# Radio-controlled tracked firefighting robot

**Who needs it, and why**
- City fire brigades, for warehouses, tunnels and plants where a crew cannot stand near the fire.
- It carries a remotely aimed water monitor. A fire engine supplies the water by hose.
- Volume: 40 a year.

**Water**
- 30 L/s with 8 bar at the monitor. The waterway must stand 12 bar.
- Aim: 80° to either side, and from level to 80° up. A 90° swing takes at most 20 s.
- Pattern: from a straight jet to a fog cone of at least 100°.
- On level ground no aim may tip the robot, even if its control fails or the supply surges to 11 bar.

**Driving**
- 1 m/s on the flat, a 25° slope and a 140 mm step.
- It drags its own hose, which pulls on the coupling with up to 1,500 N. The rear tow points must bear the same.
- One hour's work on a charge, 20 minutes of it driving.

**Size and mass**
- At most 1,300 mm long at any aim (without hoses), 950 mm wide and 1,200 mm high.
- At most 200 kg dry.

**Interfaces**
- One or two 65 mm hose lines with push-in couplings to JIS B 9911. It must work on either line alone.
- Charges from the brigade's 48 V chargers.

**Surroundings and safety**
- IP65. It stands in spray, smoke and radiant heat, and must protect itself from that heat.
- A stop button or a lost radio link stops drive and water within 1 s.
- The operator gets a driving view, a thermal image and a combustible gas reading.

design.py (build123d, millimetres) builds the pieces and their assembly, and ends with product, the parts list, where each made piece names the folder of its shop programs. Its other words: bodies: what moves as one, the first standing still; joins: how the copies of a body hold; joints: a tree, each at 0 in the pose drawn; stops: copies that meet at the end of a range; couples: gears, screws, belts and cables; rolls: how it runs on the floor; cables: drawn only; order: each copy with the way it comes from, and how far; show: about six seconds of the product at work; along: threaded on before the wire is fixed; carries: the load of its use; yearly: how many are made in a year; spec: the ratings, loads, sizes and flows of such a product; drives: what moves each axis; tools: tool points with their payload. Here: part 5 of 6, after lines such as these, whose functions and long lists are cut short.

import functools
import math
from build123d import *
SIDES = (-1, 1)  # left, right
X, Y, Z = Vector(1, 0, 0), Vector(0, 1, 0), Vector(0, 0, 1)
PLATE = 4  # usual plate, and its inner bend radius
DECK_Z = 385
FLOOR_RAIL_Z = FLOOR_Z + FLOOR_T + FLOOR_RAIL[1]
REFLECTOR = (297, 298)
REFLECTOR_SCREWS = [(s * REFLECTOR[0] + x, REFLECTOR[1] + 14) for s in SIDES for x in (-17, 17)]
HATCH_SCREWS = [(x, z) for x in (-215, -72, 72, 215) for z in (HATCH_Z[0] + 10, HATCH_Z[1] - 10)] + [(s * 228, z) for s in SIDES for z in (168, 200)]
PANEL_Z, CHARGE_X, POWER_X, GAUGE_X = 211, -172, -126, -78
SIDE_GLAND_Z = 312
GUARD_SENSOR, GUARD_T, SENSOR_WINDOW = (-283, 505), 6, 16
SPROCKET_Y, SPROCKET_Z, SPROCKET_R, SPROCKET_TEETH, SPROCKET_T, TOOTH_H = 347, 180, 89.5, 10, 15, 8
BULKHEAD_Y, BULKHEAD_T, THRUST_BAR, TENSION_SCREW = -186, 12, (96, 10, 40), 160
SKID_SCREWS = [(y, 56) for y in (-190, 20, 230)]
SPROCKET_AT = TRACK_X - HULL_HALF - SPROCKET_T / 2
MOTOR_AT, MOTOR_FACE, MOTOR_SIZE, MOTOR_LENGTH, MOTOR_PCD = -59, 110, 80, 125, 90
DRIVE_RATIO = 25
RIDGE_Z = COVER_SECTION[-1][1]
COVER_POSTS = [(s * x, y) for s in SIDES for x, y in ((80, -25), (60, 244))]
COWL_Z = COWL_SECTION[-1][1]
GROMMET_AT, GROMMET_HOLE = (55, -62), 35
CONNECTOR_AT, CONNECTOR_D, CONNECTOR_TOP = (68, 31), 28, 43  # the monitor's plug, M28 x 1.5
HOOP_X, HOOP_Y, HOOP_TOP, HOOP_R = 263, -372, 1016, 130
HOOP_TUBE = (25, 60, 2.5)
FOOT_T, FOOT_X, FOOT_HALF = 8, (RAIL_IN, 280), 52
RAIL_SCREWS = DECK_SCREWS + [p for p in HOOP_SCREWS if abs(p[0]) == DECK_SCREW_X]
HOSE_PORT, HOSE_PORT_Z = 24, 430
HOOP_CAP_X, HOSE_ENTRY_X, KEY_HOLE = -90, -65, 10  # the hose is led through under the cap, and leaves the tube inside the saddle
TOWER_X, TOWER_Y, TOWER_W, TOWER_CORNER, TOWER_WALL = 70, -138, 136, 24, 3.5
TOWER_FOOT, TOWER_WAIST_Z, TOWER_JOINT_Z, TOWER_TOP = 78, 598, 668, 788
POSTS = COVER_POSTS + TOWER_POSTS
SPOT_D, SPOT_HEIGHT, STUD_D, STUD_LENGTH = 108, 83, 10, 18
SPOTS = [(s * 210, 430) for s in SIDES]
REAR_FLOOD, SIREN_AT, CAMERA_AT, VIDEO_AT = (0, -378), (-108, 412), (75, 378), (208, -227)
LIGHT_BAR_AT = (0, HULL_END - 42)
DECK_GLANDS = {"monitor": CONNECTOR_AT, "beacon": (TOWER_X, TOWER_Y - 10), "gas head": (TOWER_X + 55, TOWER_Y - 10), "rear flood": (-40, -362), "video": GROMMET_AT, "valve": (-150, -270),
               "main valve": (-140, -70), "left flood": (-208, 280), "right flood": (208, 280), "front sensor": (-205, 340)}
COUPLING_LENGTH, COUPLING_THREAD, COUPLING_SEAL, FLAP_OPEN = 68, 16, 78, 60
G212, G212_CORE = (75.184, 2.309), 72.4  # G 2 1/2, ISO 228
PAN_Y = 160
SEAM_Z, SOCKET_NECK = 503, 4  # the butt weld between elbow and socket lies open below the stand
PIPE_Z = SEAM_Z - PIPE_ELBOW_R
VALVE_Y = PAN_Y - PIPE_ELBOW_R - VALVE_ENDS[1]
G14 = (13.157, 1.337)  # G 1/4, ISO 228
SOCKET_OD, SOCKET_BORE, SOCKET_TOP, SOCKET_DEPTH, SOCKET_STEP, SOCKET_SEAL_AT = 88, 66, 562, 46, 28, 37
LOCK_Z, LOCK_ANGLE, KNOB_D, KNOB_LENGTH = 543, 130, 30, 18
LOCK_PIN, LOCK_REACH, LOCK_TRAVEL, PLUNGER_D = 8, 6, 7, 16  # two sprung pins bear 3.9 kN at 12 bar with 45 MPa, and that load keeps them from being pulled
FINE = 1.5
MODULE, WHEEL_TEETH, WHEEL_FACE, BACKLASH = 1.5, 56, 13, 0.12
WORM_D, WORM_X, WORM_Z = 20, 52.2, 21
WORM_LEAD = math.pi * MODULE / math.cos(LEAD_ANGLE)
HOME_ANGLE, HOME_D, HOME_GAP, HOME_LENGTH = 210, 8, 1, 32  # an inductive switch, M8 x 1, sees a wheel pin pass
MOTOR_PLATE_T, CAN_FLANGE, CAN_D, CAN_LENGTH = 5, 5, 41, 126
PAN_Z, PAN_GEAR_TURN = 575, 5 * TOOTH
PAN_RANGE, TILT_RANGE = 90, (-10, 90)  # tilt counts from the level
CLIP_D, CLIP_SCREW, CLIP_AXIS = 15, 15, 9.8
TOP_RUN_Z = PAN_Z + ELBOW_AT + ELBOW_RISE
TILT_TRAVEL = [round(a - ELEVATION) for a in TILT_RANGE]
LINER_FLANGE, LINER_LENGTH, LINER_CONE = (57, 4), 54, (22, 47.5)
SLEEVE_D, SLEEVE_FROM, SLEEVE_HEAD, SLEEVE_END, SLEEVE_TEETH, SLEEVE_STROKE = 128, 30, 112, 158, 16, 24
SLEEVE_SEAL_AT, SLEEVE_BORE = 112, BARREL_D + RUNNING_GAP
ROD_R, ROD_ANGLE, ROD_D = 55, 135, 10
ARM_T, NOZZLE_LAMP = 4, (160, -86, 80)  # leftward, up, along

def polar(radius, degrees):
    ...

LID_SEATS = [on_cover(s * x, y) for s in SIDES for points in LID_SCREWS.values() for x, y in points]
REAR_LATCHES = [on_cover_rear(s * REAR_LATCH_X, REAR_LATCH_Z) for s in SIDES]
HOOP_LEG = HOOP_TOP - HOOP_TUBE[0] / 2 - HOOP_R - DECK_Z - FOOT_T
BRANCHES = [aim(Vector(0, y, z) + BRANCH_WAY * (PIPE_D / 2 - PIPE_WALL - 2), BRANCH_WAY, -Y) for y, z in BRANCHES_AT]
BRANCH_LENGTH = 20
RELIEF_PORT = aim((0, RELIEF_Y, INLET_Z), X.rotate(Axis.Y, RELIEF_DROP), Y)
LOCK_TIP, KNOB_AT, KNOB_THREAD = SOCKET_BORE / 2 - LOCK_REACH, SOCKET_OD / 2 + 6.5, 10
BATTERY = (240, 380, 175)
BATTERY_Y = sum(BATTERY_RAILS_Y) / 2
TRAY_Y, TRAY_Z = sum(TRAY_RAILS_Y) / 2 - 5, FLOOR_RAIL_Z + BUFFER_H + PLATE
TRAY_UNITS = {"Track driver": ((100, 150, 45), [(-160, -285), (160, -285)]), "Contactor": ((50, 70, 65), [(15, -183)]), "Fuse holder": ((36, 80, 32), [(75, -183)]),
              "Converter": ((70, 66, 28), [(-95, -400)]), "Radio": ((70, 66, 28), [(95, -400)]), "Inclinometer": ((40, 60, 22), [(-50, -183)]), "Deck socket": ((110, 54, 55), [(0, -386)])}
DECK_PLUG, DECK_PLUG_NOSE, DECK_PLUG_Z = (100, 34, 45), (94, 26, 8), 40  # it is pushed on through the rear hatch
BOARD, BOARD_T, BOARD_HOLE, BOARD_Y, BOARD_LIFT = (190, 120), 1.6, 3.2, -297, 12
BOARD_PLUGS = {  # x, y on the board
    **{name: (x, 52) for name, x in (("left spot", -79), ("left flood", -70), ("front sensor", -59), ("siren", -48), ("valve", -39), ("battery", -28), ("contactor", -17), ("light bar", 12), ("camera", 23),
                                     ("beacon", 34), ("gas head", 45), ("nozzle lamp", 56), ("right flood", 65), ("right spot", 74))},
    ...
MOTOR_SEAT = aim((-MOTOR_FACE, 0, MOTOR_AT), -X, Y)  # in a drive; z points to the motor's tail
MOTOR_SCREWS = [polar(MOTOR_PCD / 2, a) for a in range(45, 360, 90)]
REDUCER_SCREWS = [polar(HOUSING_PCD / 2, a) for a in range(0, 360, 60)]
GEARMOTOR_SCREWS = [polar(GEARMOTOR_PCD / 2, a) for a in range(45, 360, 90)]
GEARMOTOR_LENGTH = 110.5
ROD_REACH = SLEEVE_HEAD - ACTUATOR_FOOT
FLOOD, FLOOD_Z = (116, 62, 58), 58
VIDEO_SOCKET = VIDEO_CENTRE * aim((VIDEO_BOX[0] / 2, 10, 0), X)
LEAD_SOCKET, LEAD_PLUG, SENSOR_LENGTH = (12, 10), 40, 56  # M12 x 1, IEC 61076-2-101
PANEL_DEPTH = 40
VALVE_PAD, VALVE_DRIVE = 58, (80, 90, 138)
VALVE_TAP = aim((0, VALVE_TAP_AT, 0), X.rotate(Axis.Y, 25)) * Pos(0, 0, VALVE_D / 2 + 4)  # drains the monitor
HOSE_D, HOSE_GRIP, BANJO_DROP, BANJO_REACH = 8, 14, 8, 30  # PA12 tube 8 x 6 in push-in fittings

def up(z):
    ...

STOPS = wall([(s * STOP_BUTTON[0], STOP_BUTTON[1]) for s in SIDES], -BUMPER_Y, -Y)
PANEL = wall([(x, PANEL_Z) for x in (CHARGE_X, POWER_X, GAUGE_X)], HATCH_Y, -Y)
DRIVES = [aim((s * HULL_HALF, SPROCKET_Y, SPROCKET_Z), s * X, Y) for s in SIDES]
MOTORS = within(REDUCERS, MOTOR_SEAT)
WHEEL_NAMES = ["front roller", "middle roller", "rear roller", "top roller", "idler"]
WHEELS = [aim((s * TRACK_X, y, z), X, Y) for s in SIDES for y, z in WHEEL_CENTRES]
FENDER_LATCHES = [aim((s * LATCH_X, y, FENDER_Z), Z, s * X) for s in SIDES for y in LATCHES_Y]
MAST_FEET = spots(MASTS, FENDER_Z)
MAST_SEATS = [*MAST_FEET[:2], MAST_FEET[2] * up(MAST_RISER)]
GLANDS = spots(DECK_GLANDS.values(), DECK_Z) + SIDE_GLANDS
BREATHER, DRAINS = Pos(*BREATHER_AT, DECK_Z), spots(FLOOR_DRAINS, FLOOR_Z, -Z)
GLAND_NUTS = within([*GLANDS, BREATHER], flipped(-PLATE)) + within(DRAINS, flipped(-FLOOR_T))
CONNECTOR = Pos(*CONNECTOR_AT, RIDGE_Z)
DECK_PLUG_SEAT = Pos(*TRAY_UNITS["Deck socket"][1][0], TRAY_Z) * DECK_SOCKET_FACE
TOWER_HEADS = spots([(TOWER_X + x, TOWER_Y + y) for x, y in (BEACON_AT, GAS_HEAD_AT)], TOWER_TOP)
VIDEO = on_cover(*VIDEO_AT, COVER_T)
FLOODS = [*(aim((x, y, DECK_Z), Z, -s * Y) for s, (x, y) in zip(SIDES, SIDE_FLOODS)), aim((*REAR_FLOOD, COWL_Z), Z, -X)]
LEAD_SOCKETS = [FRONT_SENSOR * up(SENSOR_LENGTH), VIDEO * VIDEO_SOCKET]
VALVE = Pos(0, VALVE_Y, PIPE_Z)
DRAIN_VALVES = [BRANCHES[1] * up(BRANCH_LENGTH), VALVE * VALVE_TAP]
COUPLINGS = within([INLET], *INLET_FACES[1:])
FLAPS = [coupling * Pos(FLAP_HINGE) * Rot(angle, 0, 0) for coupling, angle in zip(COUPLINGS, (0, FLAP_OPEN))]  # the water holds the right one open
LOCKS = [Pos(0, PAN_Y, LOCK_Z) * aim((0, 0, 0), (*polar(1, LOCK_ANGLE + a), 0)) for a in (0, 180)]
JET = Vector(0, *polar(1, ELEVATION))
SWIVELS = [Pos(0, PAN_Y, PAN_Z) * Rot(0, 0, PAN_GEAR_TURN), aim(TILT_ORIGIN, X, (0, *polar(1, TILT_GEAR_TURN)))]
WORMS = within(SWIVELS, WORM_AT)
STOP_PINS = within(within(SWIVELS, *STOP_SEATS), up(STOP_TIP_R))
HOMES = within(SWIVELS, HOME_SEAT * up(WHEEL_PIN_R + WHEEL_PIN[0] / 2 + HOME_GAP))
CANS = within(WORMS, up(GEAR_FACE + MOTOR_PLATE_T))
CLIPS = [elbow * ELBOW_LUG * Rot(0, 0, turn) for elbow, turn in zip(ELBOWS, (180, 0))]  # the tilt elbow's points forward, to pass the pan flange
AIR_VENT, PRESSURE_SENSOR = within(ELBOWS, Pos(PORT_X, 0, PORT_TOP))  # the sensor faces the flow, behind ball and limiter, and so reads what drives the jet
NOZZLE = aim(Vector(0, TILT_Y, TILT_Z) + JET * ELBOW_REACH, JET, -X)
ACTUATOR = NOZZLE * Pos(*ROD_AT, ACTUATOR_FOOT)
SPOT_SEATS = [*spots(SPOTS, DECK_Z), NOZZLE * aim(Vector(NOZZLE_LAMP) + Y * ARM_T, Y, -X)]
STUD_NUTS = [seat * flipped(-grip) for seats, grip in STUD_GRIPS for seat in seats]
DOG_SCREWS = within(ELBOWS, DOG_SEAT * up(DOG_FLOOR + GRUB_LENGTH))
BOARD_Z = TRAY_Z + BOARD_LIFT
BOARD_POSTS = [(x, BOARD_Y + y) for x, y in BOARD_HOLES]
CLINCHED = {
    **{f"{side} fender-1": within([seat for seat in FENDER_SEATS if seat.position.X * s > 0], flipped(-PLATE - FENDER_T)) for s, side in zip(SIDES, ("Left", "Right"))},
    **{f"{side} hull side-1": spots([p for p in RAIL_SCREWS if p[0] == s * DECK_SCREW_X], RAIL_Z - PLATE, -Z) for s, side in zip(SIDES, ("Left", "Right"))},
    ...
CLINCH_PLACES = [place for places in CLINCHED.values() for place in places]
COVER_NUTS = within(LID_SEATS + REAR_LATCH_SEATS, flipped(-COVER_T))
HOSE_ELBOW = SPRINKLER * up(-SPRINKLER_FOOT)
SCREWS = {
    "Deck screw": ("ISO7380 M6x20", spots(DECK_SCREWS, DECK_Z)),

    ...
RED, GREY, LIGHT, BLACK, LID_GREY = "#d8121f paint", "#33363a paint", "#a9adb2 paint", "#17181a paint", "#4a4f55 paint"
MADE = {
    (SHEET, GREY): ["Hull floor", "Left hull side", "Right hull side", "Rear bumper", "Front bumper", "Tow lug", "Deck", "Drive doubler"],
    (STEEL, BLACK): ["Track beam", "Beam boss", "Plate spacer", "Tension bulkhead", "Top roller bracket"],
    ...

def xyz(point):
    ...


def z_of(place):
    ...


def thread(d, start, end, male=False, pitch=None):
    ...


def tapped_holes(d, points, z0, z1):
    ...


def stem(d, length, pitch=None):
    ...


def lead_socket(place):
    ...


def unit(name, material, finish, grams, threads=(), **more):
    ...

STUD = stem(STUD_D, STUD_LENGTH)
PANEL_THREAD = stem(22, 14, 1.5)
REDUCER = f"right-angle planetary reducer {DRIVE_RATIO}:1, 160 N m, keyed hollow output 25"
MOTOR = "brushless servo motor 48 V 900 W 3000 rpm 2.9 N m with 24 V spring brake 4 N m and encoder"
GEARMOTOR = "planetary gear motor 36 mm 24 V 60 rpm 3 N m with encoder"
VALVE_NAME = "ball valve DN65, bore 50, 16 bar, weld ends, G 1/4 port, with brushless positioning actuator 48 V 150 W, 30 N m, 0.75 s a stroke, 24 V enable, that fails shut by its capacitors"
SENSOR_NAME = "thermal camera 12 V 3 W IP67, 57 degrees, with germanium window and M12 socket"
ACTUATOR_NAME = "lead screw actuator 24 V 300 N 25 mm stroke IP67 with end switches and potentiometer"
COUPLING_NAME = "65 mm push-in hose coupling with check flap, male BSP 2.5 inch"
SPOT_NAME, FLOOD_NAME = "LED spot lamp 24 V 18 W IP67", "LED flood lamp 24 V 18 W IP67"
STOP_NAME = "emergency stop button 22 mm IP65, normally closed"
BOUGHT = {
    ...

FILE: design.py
    "Toggle latch": unit("toggle latch with wire bail", "stainless steel", "stainless steel", 28),
    "Reflector": unit("reflector 84 x 32", "acrylic", "black plastic", 25, tapped_holes(4, [(x - REFLECTOR[0], 24) for x, _ in REFLECTOR_SCREWS[2:]], 0, 8)),
    "Reducer housing": unit(REDUCER, "aluminium", "aluminium", 2600, [*tapped_holes(8, REDUCER_SCREWS, -PLATE, -20), *(thread(6, MOTOR_SEAT * Pos(x, y), MOTOR_SEAT * Pos(x, y, -12)) for x, y in MOTOR_SCREWS)]),
    "Reducer output": unit(REDUCER, "steel", "steel", 850),
    "Reducer input": unit(REDUCER, "steel", "steel", 650),
    "Motor stator": unit(MOTOR, "aluminium", BLACK, 2100),
    "Motor rotor": unit(MOTOR, "steel", "steel", 1000),
    "Motor brake": unit(MOTOR, "steel", "zinc steel", 600),
    "Motor encoder": unit(MOTOR, "ABS", "black plastic", 80),
    "Gearmotor": unit(GEARMOTOR, "steel", "steel", 400, tapped_holes(3, GEARMOTOR_SCREWS, 0, -7)),
    "Gearmotor shaft": unit(GEARMOTOR, "steel", "steel", 10),
    "Pattern actuator": unit(ACTUATOR_NAME, "aluminium", BLACK, 380, tapped_holes(4, [polar(s * 9, ROD_ANGLE + 90) for s in SIDES], 0, 9)),
    "Actuator rod": unit(ACTUATOR_NAME, "stainless steel", "stainless steel", 40, [thread(5, (0, 0, ROD_REACH), (0, 0, ROD_REACH - 12))]),
    "Battery": unit("LiFePO4 battery 48 V 40 Ah 100 A with protection board and thermistors", "aluminium", "#24507a paint", 15500),
    "Track driver": unit("brushless servo driver 48 V 25 A, 60 A peak, CAN, brake output", "aluminium", "black anodised", 650),
    "Contactor": unit("DC contactor 48 V 150 A with precharge, coil 24 V", "PA6-GF30", "black plastic", 380),
    "Fuse holder": unit("fuse holder with fuses 100 A, 15 A and 5 A, 58 V", "PA6-GF30", "black plastic", 110),
    "Converter": unit("DC converter 48 V to 24 V 15 A", "aluminium", "aluminium", 260),
    "Radio": unit("two-way IP radio for control, telemetry and video, 24 V 10 W, serial and Ethernet, three aerial sockets", "aluminium", "aluminium", 160),
    "Inclinometer": unit("two-axis inclinometer with accelerometer and gyro, 24 V 1 W, CAN", "aluminium", "black anodised", 70),
    "Video unit": unit("two-channel video encoder 12 V 8 W IP67, Ethernet, M12 socket", "aluminium", BLACK, 900, [*STUD, lead_socket(VIDEO_SOCKET)]),
    "Stop button": unit(STOP_NAME, "PA6", "yellow plastic", 45, PANEL_THREAD),
    "Stop button head": unit(STOP_NAME, "PA6", "red plastic", 10),
    "Charge socket": unit("charging socket 58 V 15 A with sprung flap IP65", "PA6", "white plastic", 50, PANEL_THREAD),
    "Power switch": unit("latching push switch 22 mm IP65 48 V 2 A", "PA6", "black plastic", 30, PANEL_THREAD),
    "Charge gauge": unit("battery charge gauge 48 V IP65", "PC", "#6f8f88 plastic", 35, PANEL_THREAD),
    "Spot lamp": unit(SPOT_NAME, "aluminium", BLACK, 420, STUD),
    "Spot lens": unit(SPOT_NAME, "PC", "#b86a1c plastic", 60),
    "Flood lamp": unit(FLOOD_NAME, "aluminium", BLACK, 380, STUD),
    "Flood lens": unit(FLOOD_NAME, "PC", "#c9ccd2 plastic", 15),
    "Siren": unit("siren 24 V 20 W IP66", "ABS", "black plastic", 420, STUD),
    "Front camera": unit("driving camera 12 V 2 W, 120 degrees, IP68", "aluminium", BLACK, 150, STUD),
    "Light bar": unit("LED warning light 24 V 6 W IP67", "PC", "red plastic", 90, STUD),
    "Front sensor": unit(SENSOR_NAME, "aluminium", BLACK, 160, [*PANEL_THREAD, lead_socket(up(SENSOR_LENGTH))]),
    "Sensor window": unit(SENSOR_NAME, "glass", "#3b3350 plastic", 2),
    "Beacon": unit("LED beacon 24 V 3 W IP67", "PC", "white plastic", 60, STUD),
    "Gas head": unit("combustible gas sensor 24 V 1 W, 4-20 mA", "aluminium", RED, 120, STUD),

    "Mast": unit("glass fibre aerial 540 mm", "glass fibre", BLACK, 190, STUD),
    "Mast ferrule": unit("glass fibre aerial 540 mm", "stainless steel", "stainless steel", 20),
    "Weld elbow": unit("butt weld elbow 90 degrees 76.1 x 3, EN 10253 type 2D", "stainless steel", GREY, 550),
    "Coupling": unit(COUPLING_NAME, "aluminium", "black anodised", 520, stem(G212[0], COUPLING_THREAD, G212[1])),
    "Check flap": unit(COUPLING_NAME, "aluminium", "black anodised", 20),
    "Cooling valve": unit("solenoid valve G 1/4 24 V 6 W 16 bar, open without power, push-in outlet 8 mm", "brass", "brass", 240, stem(G14[0], 10, G14[1])),
    "Hose elbow": unit("push-in banjo elbow M10 x 1, 8 mm, 16 bar", "brass", "nickel", 30, [thread(STUD_D, (0, 0, 0), (0, 0, 8), True, 1)]),
    "Main valve": unit(VALVE_NAME, "stainless steel", "stainless steel", 3800, [thread(G14[0], VALVE_TAP, VALVE_TAP * up(-14), pitch=G14[1])]),
    "Relief valve": unit("full-lift relief valve DN32, weld end, opens at 9 bar, 27 L/s at 11 bar", "stainless steel", "stainless steel", 1700),
    "Valve ball": unit(VALVE_NAME, "stainless steel", "stainless steel", 600),
    "Pressure sensor": unit("pressure transmitter G 1/4, 0 to 16 bar, 24 V, 4-20 mA, IP67", "stainless steel", "stainless steel", 70, stem(G14[0], 9, G14[1])),
    "Drain valve": unit("automatic drain valve G 1/4, shut by pressure", "brass", "brass", 55, stem(G14[0], 9, G14[1])),
    "Air vent": unit("automatic air vent G 1/4 16 bar", "brass", RED, 110, stem(G14[0], 9, G14[1])),
    "Sprinkler": unit("spray nozzle M10 x 1", "stainless steel", "stainless steel", 25, stem(STUD_D, 10, 1)),
    "Hose tail": unit("fire hose 65 mm with push-in tail", "aluminium", "aluminium", 220, prop=True),
    "Hose binding": unit("fire hose 65 mm with push-in tail", "PVC", "#1f8fd0 plastic", 80, prop=True),
    "Hose": unit("fire hose 65 mm with push-in tail", "fabric", "#b9a43a plastic", 130, prop=True),
}
PIECES = {
    **{name: {"folder": name.lower().replace(" ", "_"), "material": material, "finish": finish} for (material, finish), names in MADE.items() for name in names},
    **BOUGHT,
    **{name: {"bought": size, "finish": "stainless steel"} for name, (size, _) in SCREWS.items()},
}
PIECES["Side plate screw"]["finish"] = RED
PIECES["Lock knob"]["threads"] = tapped_holes(6, [(0, 0)], 0, KNOB_THREAD)
PIECES["Base socket"]["threads"] = [thread(PLUNGER_D, (s * SOCKET_OD / 2, 0, LOCK_Z - SEAM_Z), (s * SOCKET_BORE / 2, 0, LOCK_Z - SEAM_Z), pitch=FINE) for s in SIDES]
PIECES["Tension bulkhead"]["threads"] = tapped_holes(12, [(0, 0)], 0, BULKHEAD_T)


def c(name, *numbers):
    """Names of copies; the first if no number is given."""
    return [f"{name}-{number}" for number in numbers or (1,)]


def run(name, first, count):
    return c(name, *range(first, first + count))


def each(number, *names):
    return [f"{name}-{number}" for name in names]


def lot(name, number, count):
    """The copies that belong to the number-th of several like units."""
    return run(name, (number - 1) * count + 1, count)


SIDE_NAMES, AIM_NAMES = {1: "left", 2: "right"}, {1: "pan", 2: "tilt"}
WHEEL_COPIES = [*run("Roller", 1, 4), "Idler-1", *run("Roller", 5, 4), "Idler-2"]
AXLE_COPIES = [*run("Road axle", 1, 3), *run("Short axle", 1, 2), *run("Road axle", 4, 3), *run("Short axle", 3, 2)]
WHEEL_JOINTS = [f"{side} {wheel}" for side in SIDE_NAMES.values() for wheel in WHEEL_NAMES]
WHEEL_PIN_COPIES = {1: c("Wheel pin"), 2: c("Wheel pin", 2, 3)}


def swivel_fixed(k):
    return [*each(k, "Swivel housing", "Swivel cap", "Worm bush", "Tail bush", "Grease nipple", "Motor plate", "Gearmotor", "Motor can", "Can gland", "Tail thrust race", "Head thrust race", "Home switch", "Home nut"),
            *lot("Stop pin", k, 2), *each(k, "Swivel bearing outer ring", "Cap bearing outer ring"), *lot("Swivel screw", k, 5), *lot("Gearmotor screw", k, 4), *lot("Can screw", k, 4)]


def swivel_moving(k):
    return [*each(k, "Spindle", "Elbow", "Waterway O-ring", "Draw ring", "Spindle circlip", "Dog screw", "Joint pin", "Cable clip", "Clip screw"), *WHEEL_PIN_COPIES[k], *lot("Elbow screw", k, 8),
            *each(k, "Swivel bearing inner ring", "Cap bearing inner ring"), *lot("Swivel O-ring", k, 2)]


BODIES = {
    "frame": c("Hull floor"),
    **{f"{side} sprocket": [*each(k, "Sprocket", "Sprocket hub", "Drive shaft", "End washer", "Shaft screw", "Shaft circlip", "Reducer output"), *lot("Key", k, 2), *lot("Sprocket screw", k, 6),
                            *lot("Drive bearing inner ring", k, 2)] for k, side in SIDE_NAMES.items()},
    **{f"{side} rotor": each(k, "Motor rotor", "Reducer input") for k, side in SIDE_NAMES.items()},
    **{name: [copy, *lot("Wheel bearing outer ring", k, 2)] for k, (name, copy) in enumerate(zip(WHEEL_JOINTS, WHEEL_COPIES), 1)},
    "turret": [*swivel_moving(1), *swivel_fixed(2), *each(1, "Air vent", "Nipple", "Return bend"), *c("Waterway O-ring", 3, 4)],
    "nozzle": [*swivel_moving(2), *each(1, "Pressure sensor", "Nozzle barrel", "Spider", "Spider screw", "Baffle stem", "Baffle", "Baffle screw", "Sleeve O-ring", "Nozzle arm", "Pattern actuator"),
               *run("Arm screw", 1, 5), *each(3, "Spot lamp", "Spot lens"), *c("Guide ring", 1, 2), "Stud nut-8", "Waterway O-ring-5", *each(1, "Limiter liner", "Liner pin")],
    "sleeve": each(1, "Pattern sleeve", "Actuator rod", "Rod screw"),
    **{f"{name} worm": each(k, "Worm", "Worm set screw", "Gearmotor shaft", "Tail thrust balls", "Tail thrust washer", "Head thrust balls", "Head thrust washer") for k, name in AIM_NAMES.items()},
    **{f"{side} flap": c("Check flap", k) for k, side in SIDE_NAMES.items()},
    "ball": c("Valve ball"),
    **{f"{side} lock": each(k, "Lock pin", "Lock knob") for k, side in SIDE_NAMES.items()},
}


def hinge(name, on, moves, at, axis, **more):
    return {"name": name, "type": "hinge", "on": on, "moves": moves, "at": xyz(at), "axis": xyz(axis), **more}


# The worms lock themselves. At each start the controller finds pan and tilt again at the home switches, with the main valve shut; the stop pins end both ranges.
# The jet pushes back with 156 N a bar at the nozzle, and the widest fog with half of that. The robot tips at 650 N m about the rollers' edge. Three things keep it below that:
#   the relief valve opens at 9 bar and spills 27 L/s at 11, and so holds the inlet to 11 bar when the supply surges or the ball shuts on 30 L/s;
#   the limiter's slots narrow the waterway as the nozzle comes down, with no sensor, power or controller: with the ball wide open, no aim or pattern tips it on level ground at those 11 bar;
#   against sliding, the ball trims a high supply, by the sensor on the nozzle's elbow, to 3.5 bar and 21 L/s up to the level, rising evenly to 7.5 bar and 30 L/s at 45 degrees.
# The inclinometer lowers these limits on a slope, and by its accelerometer and gyro the controller shuts the ball when the robot moves on braked tracks. A stop button, a lost link or lost power shuts the ball in 0.75 s, from the actuator's own capacitors.
JOINTS = [
    *(hinge(f"{side} track", "frame", f"{side} sprocket", DRIVES[k - 1] * up(SPROCKET_AT + SPROCKET_T / 2), -X) for k, side in SIDE_NAMES.items()),
    *(hinge(f"{side} motor", "frame", f"{side} rotor", MOTORS[k - 1], z_of(MOTORS[k - 1])) for k, side in SIDE_NAMES.items()),
    *(hinge(name, "frame", name, place, -X) for name, place in zip(WHEEL_JOINTS, WHEELS)),
    hinge("pan", "frame", "turret", SWIVELS[0] * up(WORM_Z), Z, range=[-PAN_RANGE, PAN_RANGE]),
    hinge("tilt", "turret", "nozzle", SWIVELS[1] * up(WORM_Z), X, range=TILT_TRAVEL),
    {"name": "pattern", "type": "slide", "on": "nozzle", "moves": "sleeve", "at": xyz(NOZZLE * up(SLEEVE_SEAL_AT)), "axis": xyz(JET), "range": [0, SLEEVE_STROKE]},
    *(hinge(f"{name} worm", on, f"{name} worm", WORMS[k - 1], z_of(WORMS[k - 1])) for (k, name), on in zip(AIM_NAMES.items(), ("frame", "turret"))),
    *(hinge(f"{side} flap", "frame", f"{side} flap", FLAPS[k - 1], Plane(FLAPS[k - 1]).x_dir, range=[-drawn, FLAP_OPEN - drawn], holds_by="load") for (k, side), drawn in zip(SIDE_NAMES.items(), (0, FLAP_OPEN))),
    hinge("main valve", "frame", "ball", VALVE, X, range=[0, 90]),
    *({"name": f"{side} lock", "type": "slide", "on": "frame", "moves": f"{side} lock", "at": xyz(LOCKS[k - 1] * up(SOCKET_OD / 2)), "axis": xyz(z_of(LOCKS[k - 1])), "range": [0, LOCK_TRAVEL]}
      for k, side in SIDE_NAMES.items()),
]
END_STOPS = [
    {"joint": "pattern", "at": 0, "between": ["Actuator rod-1", "Pattern actuator-1"]},
    *({"joint": "pan", "at": s * PAN_RANGE, "between": ["Wheel pin-1", f"Stop pin-{k}"]} for k, s in enumerate(SIDES, 1)),
    *({"joint": "tilt", "at": end, "between": [f"Wheel pin-{k + 1}", f"Stop pin-{k + 2}"]} for k, end in enumerate(TILT_TRAVEL, 1)),
    *({"joint": f"{side} lock", "at": end, "between": each(k, "Lock pin", "Lock plunger")} for k, side in SIDE_NAMES.items() for end in (0, LOCK_TRAVEL)),
]
COUPLES = [
    *({"follows": f"{side} motor", "drive": f"{side} track", "ratio": DRIVE_RATIO, "between": each(k, "Reducer input", "Reducer output"), "unit": True} for k, side in SIDE_NAMES.items()),
    *({"follows": name, "drive": f"{name.split()[0]} track", "between": [copy, f"Sprocket-{k // 5 + 1}"], "belt": f"Track-{k // 5 + 1}"} for k, (name, copy) in enumerate(zip(WHEEL_JOINTS, WHEEL_COPIES))),
    *({"follows": f"{name} worm", "drive": name, "ratio": WHEEL_TEETH, "between": each(k, "Worm", "Spindle")} for k, name in AIM_NAMES.items()),
]


def joined(how, base, *others):
    return [[other, base, how] for group in others for other in group]


CLINCH_HOSTS = [host for host, places in CLINCHED.items() for _ in places]
JOINS = [
    *([f"Clinch nut-{number}", host, "press"] for number, host in enumerate(CLINCH_HOSTS, 1)),
    *joined("glue", "Front bumper-1", c("Bumper lip")),
    *joined("press", "Cover-1", run("Cover nut", 1, len(COVER_NUTS))),
    *joined("weld", "Hull floor-1", each(1, "Left hull side", "Right hull side", "Front bumper", "Rear bumper"), run("Floor rail", 1, 4)),
    *joined("weld", "Rear bumper-1", each(1, "Left hull side", "Right hull side", "Rear rail"), c("Tow lug", 1, 2)),
    *joined("weld", "Front bumper-1", each(1, "Left hull side", "Right hull side", "Front rail"), c("Tow lug", 3, 4)),
    *(join for end in ("Front", "Rear") for join in joined("weld", f"{end} rail-1", each(1, "Left hull side", "Right hull side"))),
    *joined("weld", "Deck-1", run("Deck bar", 1, 2), run("Latch keeper", 1, 4)),
    *joined("weld", "Hoop-1", c("Hoop foot", 1, 2), each(1, "Hoop saddle", "Sprinkler boss")),
    *joined("weld", "Feed pipe-1", each(1, "Pipe spigot", "Relief valve", "Main valve"), c("Branch boss", 1, 2)),
    *joined("weld", "Main valve-1", c("Weld elbow")),
    *joined("press", "Return bend-1", c("Joint pin")),
    *joined("press", "Limiter liner-1", c("Liner pin")),
    *joined("glue", "Spindle-2", c("Limiter liner")),  # anaerobic retaining compound seals the seat; flange and pin take the loads
    *joined("press", "Base socket-1", c("Key pin")),
    *joined("weld", "Pipe bracket-1", c("Pipe spigot")),
    *joined("weld", "Base socket-1", each(1, "Weld elbow", "Monitor stand")),
    *joined("press", "Nozzle barrel-1", c("Spider"), c("Joint pin", 2)),
    *([f"{kind} lens-{k}", f"{kind} lamp-{k}", "glue"] for kind in ("Spot", "Flood") for k in (1, 2, 3)),  # as bought
    *(join for k, side in SIDE_NAMES.items() for join in (
        *joined("weld", f"Track beam-{k}", lot("Beam boss", k, 3), lot("Plate spacer", k, 3), each(k, "Tension bulkhead", "Top roller bracket")),
        *joined("weld", f"{side.title()} fender-1", each(k, "Fender cap", "Mast plate")),
        *joined("press", f"{side.title()} fender-1", lot("Latch nut", k, 4)),
        *joined("weld", f"{side.title()} rear lid-1", each(k, "Hoop collar", "Lid hook")),
        *joined("weld", f"Hull doubler-{k}", c(f"{side.title()} hull side"), c("Floor rail", 1, 2, 4)),
        *joined("weld", f"Drive doubler-{k}", each(1, f"{side.title()} hull side", "Hull floor", "Front bumper"), c("Hull doubler", k)),
        *joined("weld", f"Idler fork-{k}", c("Thrust bar", k)),
        *joined("glue", f"Battery strap-{k}", c("Strap pad", k)),
        *joined("press", f"Bearing housing-{k}", lot("Drive bearing outer ring", k, 2), c("Shaft seal", k)),
        *joined("press", f"Drive shaft-{k}", lot("Drive bearing inner ring", k, 2)),
        *joined("press", f"Swivel housing-{k}", each(k, "Worm bush", "Tail bush"), lot("Stop pin", k, 2), c("Swivel bearing outer ring", k)),
        *joined("press", f"Worm-{k}", c("Head thrust washer", k)),
        *joined("press", f"Swivel cap-{k}", c("Cap bearing outer ring", k)),
        *joined("press", f"Spindle-{k}", each(k, "Swivel bearing inner ring", "Cap bearing inner ring"), WHEEL_PIN_COPIES[k]))),
    *(join for k, (wheel_copy, axle_copy) in enumerate(zip(WHEEL_COPIES, AXLE_COPIES), 1) for join in (
        *joined("press", wheel_copy, lot("Wheel bearing outer ring", k, 2)), *joined("press", axle_copy, lot("Wheel bearing inner ring", k, 2)))),
]


def put(names, way=None, travel=60, **more):
    step = {"put": [names] if isinstance(names, str) else names, **more}
    return step if way is None else {**step, "from": xyz(way), "travel": travel}


def fit(name, places, numbers=None, travel=40, back=False):
    """Steps that bring copies in along their own axes; parallel ones go together."""
    lots = {}
    for number in numbers or range(1, len(places) + 1):
        lots.setdefault(tuple(xyz(z_of(places[number - 1]) * (-1 if back else 1))), []).append(number)
    return [put(c(name, *numbers), way, travel) for way, numbers in lots.items()]


def drive_in(name, *numbers):
    size, places = SCREWS[name]
    return fit(name, places, numbers, float(size.split("x")[-1]) + 2)


def from_inside(names, *moves):
    """A step for what is lowered into the open hull and then brought to its wall."""
    return put(names, path=[*map(xyz, moves), [0, 0, 300]])


def span(number, count):
    return range((number - 1) * count + 1, number * count + 1)


def build(name, steps, way=None, travel=60, **more):
    return [{"group": name, "steps": steps}, put("@" + name, way, travel, **more)]


def bearing(kind, number):
    return each(number, f"{kind} bearing inner ring", f"{kind} bearing outer ring")


def clinch_numbers(host):
    return [number for number, name in enumerate(CLINCH_HOSTS, 1) if name == host]


def clinched(host):
    """A sheet, and the nuts that are pressed into it."""
    return [put(host), *fit("Clinch nut", CLINCH_PLACES, clinch_numbers(host), 30)]


def stud_nuts(*numbers):
    return fit("Stud nut", STUD_NUTS, numbers, STUD_LENGTH + 2)


def glands(numbers):
    return [*fit("Gland", GLANDS, numbers, 10), *fit("Gland nut", GLAND_NUTS, numbers, 10)]


def wheel_steps(k):
    """The first bearing is pressed onto the axle by its inner ring and into the wheel by its outer; the second by both rings at once, with a flat sleeve."""
    first = [put(AXLE_COPIES[k - 1]), put(bearing("Wheel", 2 * k - 1), X, 25), put(c("Axle circlip", 2 * k - 1), X, 15)]
    return [put(WHEEL_COPIES[k - 1]), *build(f"{WHEEL_JOINTS[k - 1]} axle", first, X, 120), put(bearing("Wheel", 2 * k), -X, 25), put(c("Axle circlip", 2 * k), -X, 15)]


def track_steps(k):
    side, out, wheels = SIDE_NAMES[k], X * SIDES[k - 1], span(k, 5)
    gearmotor = [put(each(k, "Reducer housing", "Reducer output", "Reducer input")), put(each(k, "Motor stator", "Motor rotor", "Motor brake", "Motor encoder"), -Y, 40), *drive_in("Motor screw", *span(k, 4))]
    shaft = [put(c("Drive shaft", k)), put(bearing("Drive", 2 * k), -out, 155), put(c("Bearing housing", k), -out, 165), put(bearing("Drive", 2 * k - 1), -out, 100), put(c("Shaft circlip", k), -out, 85),
             put(c("Shaft seal", k), out, 55), put(lot("Key", k, 2), Y, 10)]
    sprocket = [put(c("Sprocket hub", k)), put(c("Sprocket", k), out, 30), *drive_in("Sprocket screw", *span(k, 6))]
    beam = [put(c("Track beam", k)), put(lot("Beam boss", k, 3), -out, 10), put(lot("Plate spacer", k, 3), out, 10), put(c("Tension bulkhead", k), -Z, 110), put(c("Top roller bracket", k), Z, 10),
            *build(f"{side} tensioner", [put(c("Tension screw", k)), put(c("Tension locknut", k), -Y, 140)], path=[[0, 131, 0], [0, 0, -90]]),
            *build(f"{side} fork", [put(c("Idler fork", k)), put(c("Thrust bar", k), Y, 10)], -Y, 140),
            *(step for n, way in zip(wheels, (-Z, -Z, -Z, Z, -Y)) for step in build(f"{WHEEL_JOINTS[n - 1]} set", wheel_steps(n), way, 130)),
            put(lot("Idler shim", k, 2), Z, 60), put(c("Idler washer", 2 * k - 1), X, 10), put(c("Idler washer", 2 * k), -X, 10), *drive_in("Axle screw", *span(k, 10)),
            put(c("Track skid", 2 * k - 1), -X, 10), put(c("Track skid", 2 * k), X, 10), *drive_in("Skid screw", *span(k, 2 * len(SKID_SCREWS)))]
    return [*build(f"{side} gearmotor", gearmotor, path=[xyz(out * -40), [0, 0, 300]]), *build(f"{side} shaft", shaft, out, 110), *drive_in("Housing screw", *span(k, 6)),
            *build(f"{side} sprocket set", sprocket, out, 50), put(c("End washer", k), out, 10), *drive_in("Shaft screw", k),
            *build(f"{side} beam", beam, path=[[0, -30, 0], xyz(out * 200)]), *(from_inside(lot(name, k, 3), out * -160) for name in ("Beam washer", "Beam screw")),
            put(c("Track", k), in_place="wound"),  # an endless band, levered on over the slackened idler
            put(f"{side.title()} side plate-1", out, 20), *drive_in("Side plate screw", *span(k, 3))]


def fender_steps(k):
    side, out = SIDE_NAMES[k], X * SIDES[k - 1]
    masts = [put(c("Mast riser"), Z, 20), *stud_nuts(15), put(each(3, "Mast", "Mast ferrule"), Z, 20)] if k > 1 else [
        put(each(1, "Mast", "Mast ferrule"), Z, 20), put(each(2, "Mast", "Mast ferrule"), Z, 20), *stud_nuts(13, 14)]
    steps = [*clinched(f"{side.title()} fender-1"), put(c("Fender cap", k), Y, 10), put(c("Mast plate", k), -Z, 40), put(lot("Latch nut", k, 4), -Z, 40), *masts]
    return [*build(f"{side} fender", steps, out, 200), from_inside(lot("Fender screw", k, 4), out * -50)]


def swivel_steps(k):
    name, axis, worm, rings = AIM_NAMES[k], z_of(SWIVELS[k - 1]), z_of(WORMS[k - 1]), lot("Swivel O-ring", k, 2)
    spindle = [put(c("Spindle", k)), put(WHEEL_PIN_COPIES[k], axis, 25), put(bearing("Swivel", k), -axis, 30), put(bearing("Cap", k), axis, 50), put(rings[0], -axis, 10), put(rings[1], axis, 35), put(c("Waterway O-ring", k), axis, 12)]
    shaft = [put(c("Worm", k)), put(c("Head thrust washer", k), worm, 30)]  # pressed on at the bench, with the worm's tail shoulder on a ring anvil, so that no ball bears the force
    motor = [put(each(k, "Gearmotor", "Gearmotor shaft")), put(c("Motor plate", k), -worm, 25), *drive_in("Gearmotor screw", *span(k, 4))]
    return [put(c("Swivel housing", k)), put(c("Tail bush", k), worm, 95), put(each(k, "Tail thrust race", "Tail thrust balls", "Tail thrust washer"), worm, 85), *build(f"{name} spindle", spindle, axis, 60),
            put(c("Swivel cap", k), axis, 50), *fit("Home switch", HOMES, [k], 20), *fit("Home nut", HOMES, [k], 20),
            *build(f"{name} worm set", shaft, worm, 90, lead=WORM_LEAD, at=xyz(WORMS[k - 1])), put(each(k, "Head thrust race", "Head thrust balls"), worm, 30),
            put(c("Worm bush", k), worm, 30), *build(f"{name} motor", motor, worm, 25),
            put(c("Worm set screw", k), Plane(WORMS[k - 1]).x_dir, 25), put(c("Grease nipple", k), Plane(WORMS[k - 1]).x_dir, 10),
            put(c("Motor can", k), worm, 115), *drive_in("Can screw", *span(k, 4)), put(c("Can gland", k), worm, 10), *fit("Stop pin", STOP_PINS, span(k, 2), 25)]


def ring_steps(k):
    axis = z_of(SWIVELS[k - 1])
    return [*drive_in("Swivel screw", *span(k, 5)), put(c("Draw ring", k), axis, 45), put(c("Spindle circlip", k), axis, 32)]


def elbow_steps(k):
    """The dog screw finds its slot before the elbow is drawn home."""
    return [*fit("Dog screw", DOG_SCREWS, [k], 14), *drive_in("Elbow screw", *span(2 * k - 1, 4))]


NOZZLE_STEPS = [
    put("Nozzle barrel-1"), put("Joint pin-2", -JET, 12), put("Spider-1", -JET, 15), put("Baffle stem-1", JET, 160), *drive_in("Spider screw"),
    *build("nozzle arm", [put("Nozzle arm-1"), put(each(1, "Pattern actuator", "Actuator rod"), JET, 20), *drive_in("Arm screw", 4, 5), put(each(3, "Spot lamp", "Spot lens"), z_of(SPOT_SEATS[2]), 20), *stud_nuts(8)], JET, 145),
    *drive_in("Arm screw", 1, 2, 3), put("Guide ring-1", JET, 90), put("Sleeve O-ring-1", JET, 40), put("Guide ring-2", JET, 15),
    put("Pattern sleeve-1", JET, 120), *drive_in("Rod screw"), put("Baffle-1", JET, 35), *drive_in("Baffle screw"), put("Waterway O-ring-5", -JET, 10),
]
LINER_STEPS = build("liner set", [put("Limiter liner-1"), put("Liner pin-1", -X, 10)], -X, LINER_LENGTH + 5)
TILT_STEPS = [
    put("Return bend-1"), put("Joint pin-1", X, 12), *build("tilt swivel", [*swivel_steps(2), *LINER_STEPS], X, 25), *ring_steps(2), put("Elbow-2", X, 35), *elbow_steps(2),
    *build("nipple set", [put("Nipple-1"), put("Waterway O-ring-3", X, 10), put("Waterway O-ring-4", -X, 10)], X, 30), put("Elbow-1", X, 35), *drive_in("Elbow screw", *span(2, 4)),
    *build("nozzle set", NOZZLE_STEPS, JET, 35), *(put(c("Elbow screw", k), path=[xyz(JET * -27), xyz(JET.cross(X) * s * 15), [150, 0, 0]]) for k, s in zip(span(4, 4), (1, 1, -1, -1))),
]
MONITOR_STEPS = [
    put("Monitor base-1"), put("Base O-ring-1", -Z, 12), *build("pan swivel", swivel_steps(1), Z, 20), *ring_steps(1), *build("tilt head", TILT_STEPS, Z, 35), *elbow_steps(1),
    put("Air vent-1", Z, 12), put("Pressure sensor-1", X, 12), *fit("Cable clip", CLIPS, travel=10), *drive_in("Clip screw"),
]
TRAY_STEPS = [
    put("Tray-1"), put([*c("Track driver", 1, 2), *each(1, "Contactor", "Fuse holder", "Converter", "Radio", "Inclinometer", "Deck socket")], Z, 10), *drive_in("Unit screw"), put(run("Board standoff", 1, len(BOARD_POSTS)), Z, 10),
    put("Controller board-1", Z, 60), *drive_in("Board screw"),
]
DECK_STEPS = [
    *clinched("Deck-1"), put(c("Deck bar", 1, 2), -Z, 30), put(c("Latch keeper", 1, 2), -X, 10), put(c("Latch keeper", 3, 4), X, 10), *glands(range(1, len(DECK_GLANDS) + 1)),
    put("Breather-1", Z, 10), put(c("Gland nut", len(GLANDS) + 1), -Z, 10),
    put(each(1, "Spot lamp", "Spot lens"), Z, 20), put(each(2, "Spot lamp", "Spot lens"), Z, 20), put(each(1, "Flood lamp", "Flood lens"), Z, 20), put(each(2, "Flood lamp", "Flood lens"), Z, 20),
    put(each(1, "Light bar", "Front camera"), Z, 20), put("Siren-1", Z, 20), *stud_nuts(*range(1, 8)), put(run("Cover post", 1, len(POSTS)), Z, 10), *drive_in("Post screw", *span(1, len(POSTS))),
]
FEED_STEPS = [  # the socket is welded to its elbow before the stand goes over it, and is then bored, tapped and reamed
    put("Feed pipe-1"), *fit("Branch boss", BRANCHES, travel=10), put("Relief valve-1", z_of(RELIEF_PORT), 20), *build("pipe end", [put("Pipe bracket-1"), put("Pipe spigot-1", -Y, 15)], -Y, 50),
    put(each(1, "Main valve", "Valve ball"), Y, 10), put("Weld elbow-1", Y, 10), put("Base socket-1", Z, 10), put("Monitor stand-1", Z, 190), put("Key pin-1", Z, 10),
    put("Cooling valve-1", z_of(BRANCHES[0]), 15), *fit("Drain valve", DRAIN_VALVES, travel=12), put("Inlet O-ring-1", -Y, 10),
]
INLET_STEPS = [put("Inlet-1"), *(step for k, side in SIDE_NAMES.items() for step in build(
    f"{side} coupling", [put(each(k, "Coupling", "Check flap")), put(c("Coupling O-ring", k), -z_of(COUPLINGS[k - 1]), 20)], z_of(COUPLINGS[k - 1]), 30))]
UPPER_STEPS = [  # the deck goes on, and comes off, wired and with all of this; its screws are reached from outside and under the lids, its plug through the hatch
    *DECK_STEPS, *build("feed", FEED_STEPS, Z, 200), *drive_in("Stand screw"), *drive_in("Bracket screw"), *build("inlet set", INLET_STEPS, -Y, 30),
    *(put(c("Inlet screw", k), path=[[0, 22, 0], [aside, 0, 0], [0, 0, 250]]) for k, aside in enumerate((20, 70, -20, -85), 1)),
    *build("cover set", [put("Cover-1"), *fit("Cover nut", COVER_NUTS, travel=20), put("Grommet-1", Z, 10), put("Monitor socket-1", Z, 25), put("Socket nut-1", -Z, 25)], Z, 200),
    put("Tower base-1", Z, 10), put("Tower grommet-1", Z, 160), put(run("Cover washer", 1, len(POSTS)), Z, 160),
    *drive_in("Post screw", *range(len(POSTS) + 1, len(POSTS) + len(COVER_POSTS) + 1)), *fit("Tower foot screw", SCREWS["Tower foot screw"][1], travel=170),
    *build("hood", [put("Tower hood-1"), put(each(1, "Beacon", "Gas head"), Z, 20), *stud_nuts(11, 12)], Z, 20), *drive_in("Tower screw"),
    *build("hoop set", [put("Hoop-1"), put(c("Hoop foot", 1, 2), -Z, 10), put("Sprinkler boss-1", Z, 35), put("Hoop saddle-1", -Z, 10), put("Sprinkler-1", Z, 30),
                         put("Hose elbow-1", path=[[0, 0, -9], [140, 0, 0]]), put("Hoop cap-1", Z, 10)], Z, 200), *drive_in("Foot screw"),
    *build("cowl set", [put("Inlet cowl-1"), put(each(3, "Flood lamp", "Flood lens"), Z, 20), *stud_nuts(9)], Z, 200), *drive_in("Cowl screw"),
]
ORDER = [
    *clinched("Hull floor-1"), put(run("Floor rail", 1, 4), Z, 200),
    *(step for (k, side), s in zip(SIDE_NAMES.items(), SIDES) for step in build(f"{side} wall", [put(f"{side.title()} hull side-1"), put(c("Hull doubler", k), -s * X, 40), put(c("Drive doubler", k), -s * X, 40)], s * X)),
    *build("front wall", clinched("Front bumper-1"), Y), put("Rear bumper-1", -Y), put(each(1, "Front rail", "Rear rail"), Z), put(c("Tow lug", 1, 2), -Y), put(c("Tow lug", 3, 4), Y),
    *(from_inside(c("Clinch nut", *clinch_numbers(host)), Z * -10, way * 50) for host, way in zip(each(1, "Left hull side", "Right hull side", "Rear rail", "Front rail"), (X, -X, Y, -Y))),  # drilled to the deck's pattern after welding
    put(c("Drain plug", 1, 2), -Z, 10), put(run("Gland nut", len(GLANDS) + 2, len(DRAINS)), Z, 10),
    put(c("Reflector", 1, 2), Y, 20), *drive_in("Reflector screw"), *glands(range(len(DECK_GLANDS) + 1, len(GLANDS) + 1)),
    *track_steps(1), *track_steps(2), *fender_steps(1), *fender_steps(2),
    put(run("Rubber buffer", 1, 4), Z, 300), *build("electrics", TRAY_STEPS, Z, 300), *drive_in("Tray screw"), put("Battery-1", Z, 300),
    *(step for k, path in ((2, [[0, 0, 6], [0, -205, 0], [0, 0, 300]]), (1, [[0, 0, 300]]))  # the front strap slides in under the motors
      for step in build(f"strap {k}", [put(c("Battery strap", k)), put(c("Strap pad", k), -Z, 200)], path=path)), *fit("Strap screw", SCREWS["Strap screw"][1], travel=300),
    *(step for k, s in enumerate(SIDES, 1) for step in (put(each(k, "Stop button", "Stop button head"), -Y, 45), from_inside(c("Panel nut", k), Y * 60, X * -40 * s))),
    put("Deck gasket-1", Z, 20), put(run("Gasket spacer", 1, len(RAIL_SCREWS)), Z, 20), *build("upper works", UPPER_STEPS, Z, 700), *drive_in("Deck screw"), *drive_in("Hoop screw"),
    put("Deck plug-1", -Y, 90), *drive_in("Plug screw"),
    put("Hatch gasket-1", -Y, 30), put(run("Gasket spacer", len(RAIL_SCREWS) + 1, len(HATCH_SCREWS)), -Y, 30),
    *build("hatch", [put("Rear hatch-1"), put(each(1, "Charge socket", "Power switch", "Charge gauge"), -Y, 45), put(c("Panel nut", 3, 4, 5), Y, 45)], -Y, 60), *drive_in("Hatch screw"),
    *(step for k, side in SIDE_NAMES.items() for step in build(
        f"{side} rear lid", [put(f"{side.title()} rear lid-1"), put(c("Hoop collar", k), Z, 10), put(c("Lid hook", k), Z, 10)], -Y, 130)), put("Left front lid-1", Z, 100),
    *build("video lid", [put("Right front lid-1"), put("Video unit-1", z_of(VIDEO), 20), *stud_nuts(10)], (X + Z).normalized(), 150),
    *fit("Lid washer", LID_SEATS, travel=10), *drive_in("Lid screw"),
    *fit("Toggle latch", FENDER_LATCHES, travel=20), put(c("Toggle latch", 5, 6), path=[xyz(z_of(REAR_LATCHES[0]) * 3), xyz(Plane(REAR_LATCHES[0]).x_dir * -4), [0, -30, 0]]), put("Hoop plug-1", -X, 12), *drive_in("Latch screw"),
    *build("monitor", MONITOR_STEPS, Z, 60), *(put(each(k, "Lock plunger", "Lock pin"), z_of(LOCKS[k - 1]), 20) for k in SIDE_NAMES), *fit("Lock knob", LOCKS, travel=12), put("Monitor plug-1", Z, 12),
    put(each(1, "Front trim", "Bumper lip"), Y, 10), *drive_in("Trim screw"), *build("guard", [put("Lamp guard-1"), put(each(1, "Front sensor", "Sensor window"), -Y, 20), put("Panel nut-6", Y, 12)], Y, 80), *drive_in("Guard screw"),
    *fit("Lead plug", LEAD_SOCKETS, travel=12),
    put(c("Shackle bow"), -Y, 40), put(each(1, "Strap shackle bow", "Hose strap"), -Y, 40), put(c("Shackle bow", 2, 3), Y, 40),
    put(each(1, "Shackle pin", "Strap shackle pin"), path=[[35, 0, 0], [0, -30, 0], [0, 0, -60]]), put(c("Shackle pin", 2, 3), X, 35),
    put(each(1, "Hose tail", "Hose binding", "Hose"), z_of(COUPLINGS[1]), 40),
]


def laid(d, corners, body="frame"):
    """Stations of a cable that runs straight from corner to corner and bends at four diameters."""
    points = [p.position if isinstance(p, Location) else Vector(p) for p in corners]
    runs = [b - a for a, b in zip(points, points[1:])]
    stations = [(points[0], runs[0])]
    for k, (before, after) in enumerate(zip(runs, runs[1:])):
        room = min(before.length / (2 if k else 1), after.length / (2 if k < len(runs) - 2 else 1)) - 0.5
        reach = min(4 * d * math.tan(math.radians(before.get_angle(after) / 2)), room)
        stations += [(points[k + 1] - before.normalized() * reach, before), (points[k + 1] + after.normalized() * reach, after)]
    return [[body, xyz(point), xyz(way.normalized())] for point, way in [*stations, (points[-1], runs[-1])]]


def cable(d, corners, *further, colour="black"):
    """`further` goes on, after a free loop each, along moving bodies: (body, corners)."""
    return {"d": d, "finish": f"{colour} rubber", "through": [station for body, part in (("frame", corners), *further) for station in laid(d, part, body)]}


def over(start, lane, end):
    """Up from a plug to a lane under the deck, along the hull, across it, and straight to the end."""
    (x0, y0, _), (x1, y1, _) = start, end
    return [start, (x0, y0, lane), *([(x0, y1, lane)] if min(abs(x1 - x0), abs(y1 - y0)) > 50 else []), (x1, y1, lane), end]


def plug(name):
    x, y = BOARD_PLUGS[name]
    return x, BOARD_Y + y, BOARD_Z + BOARD_T + 6

def terminal(name, x, y, number=0):
    size, places = TRAY_UNITS[name]
    return places[number][0] + x, places[number][1] + y, TRAY_Z + size[2]


DECK_LEADS = ["left flood", "left spot", "front sensor", "siren", "valve", "main valve", "light bar", "video", "monitor", "camera", "rear flood", "beacon", "gas head", "right spot", "right flood"]
MONITOR_LEADS = ["pan", "tilt", "pattern", "nozzle lamp", "pressure", "home"]


def deck_lead(name):
    """Where a lead leaves the deck's plug."""
    place, row = divmod(DECK_LEADS.index(name), 2)
    return xyz(DECK_PLUG_SEAT * Pos(12 * place - 42 + 3 * row, DECK_PLUG[1] / 2, 14 + 18 * row))


def pigtail(number, name):
    """From the board to the deck's socket."""
    place, row = divmod(number, 2)
    start, end, lane = plug(name), terminal("Deck socket", 10 * place - 48, 12 * row - 6), 204 + 5 * (number % 4)
    return [start, (*start[:2], lane), (*end[:2], lane), end]


def to_gland(name, lane, z):
    return over(deck_lead(name), lane, (*DECK_GLANDS[name], z))


def from_connector(u, v):
    return [CONNECTOR * Pos(u, v, CONNECTOR_TOP), CONNECTOR * Pos(u, v, CONNECTOR_TOP + 34)]


def over_pan(d, seat, onward, *further, colour):
    """From the monitor's plug through a loop 245 long, which spans 200 at most, and up through the pan elbow's clip, at the angle `seat` in its eye."""
    u, v = polar(CLIP_D / 2 - 3, seat)
    x, y, z = (CLIPS[0] * Pos(CLIP_SCREW + u, 0, CLIP_AXIS + v)).position
    return cable(d, [*from_connector(u, v), (u - 2, CONNECTOR_AT[1] - 12 + v, PAN_Z + 24 + v), (u - 14, CONNECTOR_AT[1] + 20, PAN_Z + 32 + v)],
                 ("turret", [(x - 20, y - 26, z - 52), (x, y, z - 28), (x, y, z + 35), *onward]), *further, colour=colour)


def over_tilt(seat, onward):
    """Over the return bend, and through a loop to the tilt elbow's clip."""
    u, v = polar(CLIP_D / 2 - 4, seat)
    eye = (CLIPS[1] * Pos(CLIP_SCREW + u, 0, CLIP_AXIS + v)).position
    return [(-35, PAN_Y - 45 + v, TOP_RUN_Z + 56 + u), (-72, PAN_Y + v, TOP_RUN_Z + 64 + u)], ("nozzle", [eye + Vector(-44, -10, 60), eye - X * 26, *onward(eye)])


def to_tower(name, lane, y, head):
    inside = (TOWER_X, TOWER_Y + y)
    return [*to_gland(name, lane, DECK_Z + 45), (*inside, RIDGE_Z - 35), (*inside, TOWER_WAIST_Z), head * up(-70), head]


SOCKETS_Y, SOCKETS_Z = BATTERY_Y - BATTERY[1] / 2 - 12, FLOOR_RAIL_Z + BATTERY[2] - 30


def battery_socket(x, corners, end, z=SOCKETS_Z):
    return [(x, SOCKETS_Y, z), *((u, v, z) for u, v in (*corners, end[:2])), end]


def from_panel(place, corner, lane, x):
    start = place * up(-PANEL_DEPTH)
    return [start, start * up(-15), *over((*corner, PANEL_Z), lane, (x, SOCKETS_Y + 6, SOCKETS_Z + 11))]


def to_mast(x, lane, foot):
    (x0, y0, z0), (x1, y1, _) = terminal("Radio", x, 12), foot.position
    side = math.copysign(1, x1)
    return [(x0, y0, z0), (x0, y0, lane), (side * 150, y1, lane), (side * 200, y1, SIDE_GLAND_Z), (x1, y1, SIDE_GLAND_Z), foot]


def on_nozzle(*points):
    return [NOZZLE * Pos(point) for point in points]


HOOP_BEND = [(x - HOOP_X + HOOP_R, HOOP_Y, z + HOOP_LEG + DECK_Z + FOOT_T) for x, z in (polar(HOOP_R, a) for a in range(180, 89, -15))]
# Supply rails
#   48 V: battery, 100 A fuse, contactor, both track drivers (25 A each, 60 A peak, 10 and 16 mm2). Its 15 A fuse feeds the converter, its 5 A fuse the main valve's actuator (3.1 A);
#     the power switch wakes the battery.
#   24 V, 15 A: converter to the controller board. Its bridges drive pan, tilt (1.25 A each, which is their peak torque) and pattern (1.5 A); its switches, each behind a fuse, drive six lamps (0.75 A each),
#     warning light, beacon, siren (0.83 A), cooling valve and contactor coil. Fused feeds go to the radio, the inclinometer (CAN), both home switches, and the gas head and pressure sensor (4-20 mA).
#   12 V, 1.3 A from the board, a fuse each: video unit and both cameras, and by a 5 V regulator the pan and tilt encoders and the pattern potentiometer.
#     The video unit's Ethernet goes to the radio, which sends video and telemetry by the three masts.
#   5 V and 3.3 V from a converter of their own, which no lead reaches: logic, gate buffers and CAN.
#   Each track driver feeds its motor's phases and brake by one cable, reads its encoder by another, and takes CAN and its enable from the board.
#   Both stop buttons lie in series with the contactor's coil, the drivers' enables, the main valve's enable (20 mA) and the relay that feeds the bridges: either one cuts all drives and shuts the water,
#     and the brakes fall in.
#   All that the deck carries is wired to the deck plug, on 71 of its 90 poles: 60 from the board, 8 and a screen for the Ethernet, 2 for the main valve's 48 V.
#     The monitor (26 of 35 poles), the video unit and the thermal camera have plugs of their own.
CABLES = [
    cable(9, battery_socket(75, [], terminal("Fuse holder", 0, 18)), colour="red"),
    cable(9, over(terminal("Fuse holder", 0, -8), 235, terminal("Contactor", -12, -8)), colour="red"),
    *(cable(7, over(terminal("Contactor", x, 12), 272, terminal("Track driver", u, 53, k)), colour="red") for k, x, u in ((0, -12, 30), (1, 12, -30))),
    cable(7, battery_socket(-82, [(-82, -160)], terminal("Track driver", 10, 53, 0))),
    cable(7, battery_socket(-68, [(-68, -216), (100, -216)], terminal("Track driver", -10, 55, 1))),
    *(cable(9, over(terminal("Track driver", 15 * s, 53, k), 282, xyz(MOTORS[k] * Rot(0, 0, -90 * s) * Pos(0, MOTOR_SIZE / 2 + 8, MOTOR_LENGTH - 30))), colour="orange") for k, s in enumerate(SIDES)),
    *(cable(6, [*over(terminal("Track driver", 38 * s, 53, k), 215, (s * 188, -30, 215))[:-1], MOTORS[k] * up(MOTOR_LENGTH + 110), MOTORS[k] * up(MOTOR_LENGTH + 63)]) for k, s in enumerate(SIDES)),
    *(cable(5, over(plug(f"{side} driver"), 205, terminal("Track driver", -25 * s, -53, k - 1)), colour="grey") for (k, side), s in zip(SIDE_NAMES.items(), SIDES)),
    cable(5, [terminal("Fuse holder", 8, -22), (83, -205, 196), (102, -240, 196), (102, -354, 196), (-71, -354, 196), (-71, -388, 196), terminal("Converter", 24, 12)], colour="red"),
    cable(5, battery_socket(-75, [(-75, -200), (-100, -225)], terminal("Converter", -5, -10))),
    cable(6, over(terminal("Converter", 0, 10), 185, plug("supply"))),
    cable(3, over(terminal("Fuse holder", -8, -22), 228, terminal("Deck socket", 50, 9)), colour="red"),
    cable(3, over(terminal("Converter", -14, -10), 226, terminal("Deck socket", 50, -9))),
    cable(5, over(plug("radio"), 180, terminal("Radio", -10, -8)), colour="grey"),
    cable(5, over(terminal("Deck socket", 50, 0), 215, terminal("Radio", 12, -10)), colour="grey"),
    cable(5, [plug("inclinometer"), (*plug("inclinometer")[:2], 180), (*terminal("Inclinometer", 0, 0)[:2], 180), terminal("Inclinometer", 0, 0)], colour="grey"),
    *(cable(4, pigtail(number, name), colour="grey") for number, name in enumerate(sorted({*DECK_LEADS, *MONITOR_LEADS} - {"monitor"}, key=lambda name: BOARD_PLUGS[name]))),
    cable(5, over(plug("contactor"), 222, terminal("Contactor", -18, -18))),
    cable(5, battery_socket(25, [(25, -140), (-28, -140)], plug("battery"), SOCKETS_Z + 7), colour="grey"),
    *(cable(d, from_panel(place, (x, -366), lane, end)) for place, d, x, lane, end in zip(PANEL, (7, 6, 6), (-172, -120, -90), (291, 298, 305), (-25, 18, 32))),
    cable(5, [plug("stop"), (*plug("stop")[:2], 345), STOPS[0] * Pos(60, 39, -85), STOPS[0] * Pos(0, 4, -75), STOPS[0] * Pos(0, 4, -PANEL_DEPTH)], colour="yellow"),
    cable(5, [STOPS[0] * Pos(0, -4, -PANEL_DEPTH), STOPS[0] * Pos(0, -4, -PANEL_DEPTH - 22), STOPS[1] * Pos(0, -4, -PANEL_DEPTH - 22), STOPS[1] * Pos(0, -4, -PANEL_DEPTH)], colour="yellow"),
    *(cable(5, over(deck_lead(name), lane, (*at, DECK_Z))) for name, lane, at in (("left spot", 311, SPOTS[0]), ("right spot", 304, SPOTS[1]), ("siren", 323, SIREN_AT), ("camera", 318, CAMERA_AT), ("light bar", 312, LIGHT_BAR_AT))),
    *(cable(5, [*to_gland(f"{side} flood", 317, DECK_Z + FLOOD_Z), *(FLOODS[k - 1] * Pos(s * -53, y, FLOOD_Z) for y in (-FLOOD[1] / 2 - 22, -FLOOD[1] / 2))]) for (k, side), s in zip(SIDE_NAMES.items(), SIDES)),
    cable(5, [*to_gland("front sensor", 328, DECK_Z + 50), (*DECK_GLANDS["front sensor"], GUARD_SENSOR[1] - 30), LEAD_SOCKETS[0] * up(LEAD_PLUG + 40), LEAD_SOCKETS[0] * up(LEAD_PLUG)]),
    cable(5, [*to_gland("rear flood", 340, COWL_Z - 32), FLOODS[2] * up(-32), FLOODS[2]]),
    cable(5, [*to_gland("video", 352, RIDGE_Z + 32), (GROMMET_AT[0] + 70, GROMMET_AT[1] + 12, RIDGE_Z + 32), LEAD_SOCKETS[1] * up(LEAD_PLUG + 45), LEAD_SOCKETS[1] * up(LEAD_PLUG)], colour="red"),
    cable(5, [*to_gland("valve", 340, PIPE_Z + 20), BRANCHES[0] * Pos(0, 30, BRANCH_LENGTH + 70), BRANCHES[0] * Pos(0, 30, BRANCH_LENGTH + 35)]),
    cable(7, [*to_gland("main valve", 334, PIPE_Z), (DECK_GLANDS["main valve"][0], VALVE_Y - VALVE_DRIVE[0] / 2, PIPE_Z)]),
    cable(5, to_tower("beacon", 354, 4, TOWER_HEADS[0])),
    cable(5, to_tower("gas head", 346, -4, TOWER_HEADS[1])),
    *(cable(5, to_mast(x, lane, foot)) for x, lane, foot in zip((-24, 0, 24), (322, 330, SIDE_GLAND_Z - 10), MAST_SEATS[:2] + MAST_FEET[2:])),
    cable(9, to_gland("monitor", 338, RIDGE_Z - 22)),
    cable(5, [*from_connector(6, -6), CANS[0] * Pos(-50, 0, CAN_LENGTH + 55), CANS[0] * up(CAN_LENGTH + 55), CANS[0] * up(GEARMOTOR_LENGTH)], colour="red"),
    cable(4, [*from_connector(-7, 6), (-20, PAN_Y - 85, PAN_Z + 10), HOMES[0] * up(HOME_LENGTH + 26), HOMES[0] * up(HOME_LENGTH)]),
    over_pan(5, 198, [CANS[1] * Pos(0, 70, CAN_LENGTH + 50), CANS[1] * up(CAN_LENGTH + 50), CANS[1] * up(GEARMOTOR_LENGTH)], colour="red"),
    over_pan(4, 270, [(-45, PAN_Y - 50, TOP_RUN_Z + 48), (-110, PAN_Y, TOP_RUN_Z + 58), HOMES[1] * up(HOME_LENGTH + 45), HOMES[1] * up(HOME_LENGTH)], colour="black"),
    over_pan(5, 54, *over_tilt(90, lambda eye: [eye + X * 120, ACTUATOR * Pos(-135, 6, -30), ACTUATOR * Pos(-135, 6, 48), ACTUATOR * Pos(-103, 6, 48)]), colour="black"),
    over_pan(4, 126, *over_tilt(210, lambda eye: [eye + X * 30, *on_nozzle((5, 62, -30), (70, 20, -22), (140, -105, -22), (*NOZZLE_LAMP[:1], NOZZLE_LAMP[1] - 36, 40)), SPOT_SEATS[2] * up(-40),
                                                         SPOT_SEATS[2] * up(-STUD_LENGTH)]), colour="orange"),
    over_pan(4, 342, *over_tilt(330, lambda eye: [eye + X * 150, PRESSURE_SENSOR * up(74), PRESSURE_SENSOR * up(48)]), colour="grey"),
    # cooling water, from the valve up the hoop's left leg, out of the tube inside the saddle, and into the elbow under the sprinkler
    cable(HOSE_D, [BRANCHES[0] * up(BRANCH_LENGTH + 56 - HOSE_GRIP), BRANCHES[0] * up(BRANCH_LENGTH + 90), (-185, HOOP_Y + 12, HOSE_PORT_Z), (-215, HOOP_Y, HOSE_PORT_Z), (-HOOP_X, HOOP_Y, HOSE_PORT_Z), *HOOP_BEND,
                   (HOSE_ENTRY_X - 16, HOOP_Y, HOOP_TOP - HOOP_TUBE[0] / 2), HOSE_ELBOW * Pos(HOSE_ENTRY_X + 17, 0, -BANJO_DROP), HOSE_ELBOW * Pos(HOSE_GRIP - BANJO_REACH, 0, -BANJO_DROP)], colour="blue"),
]
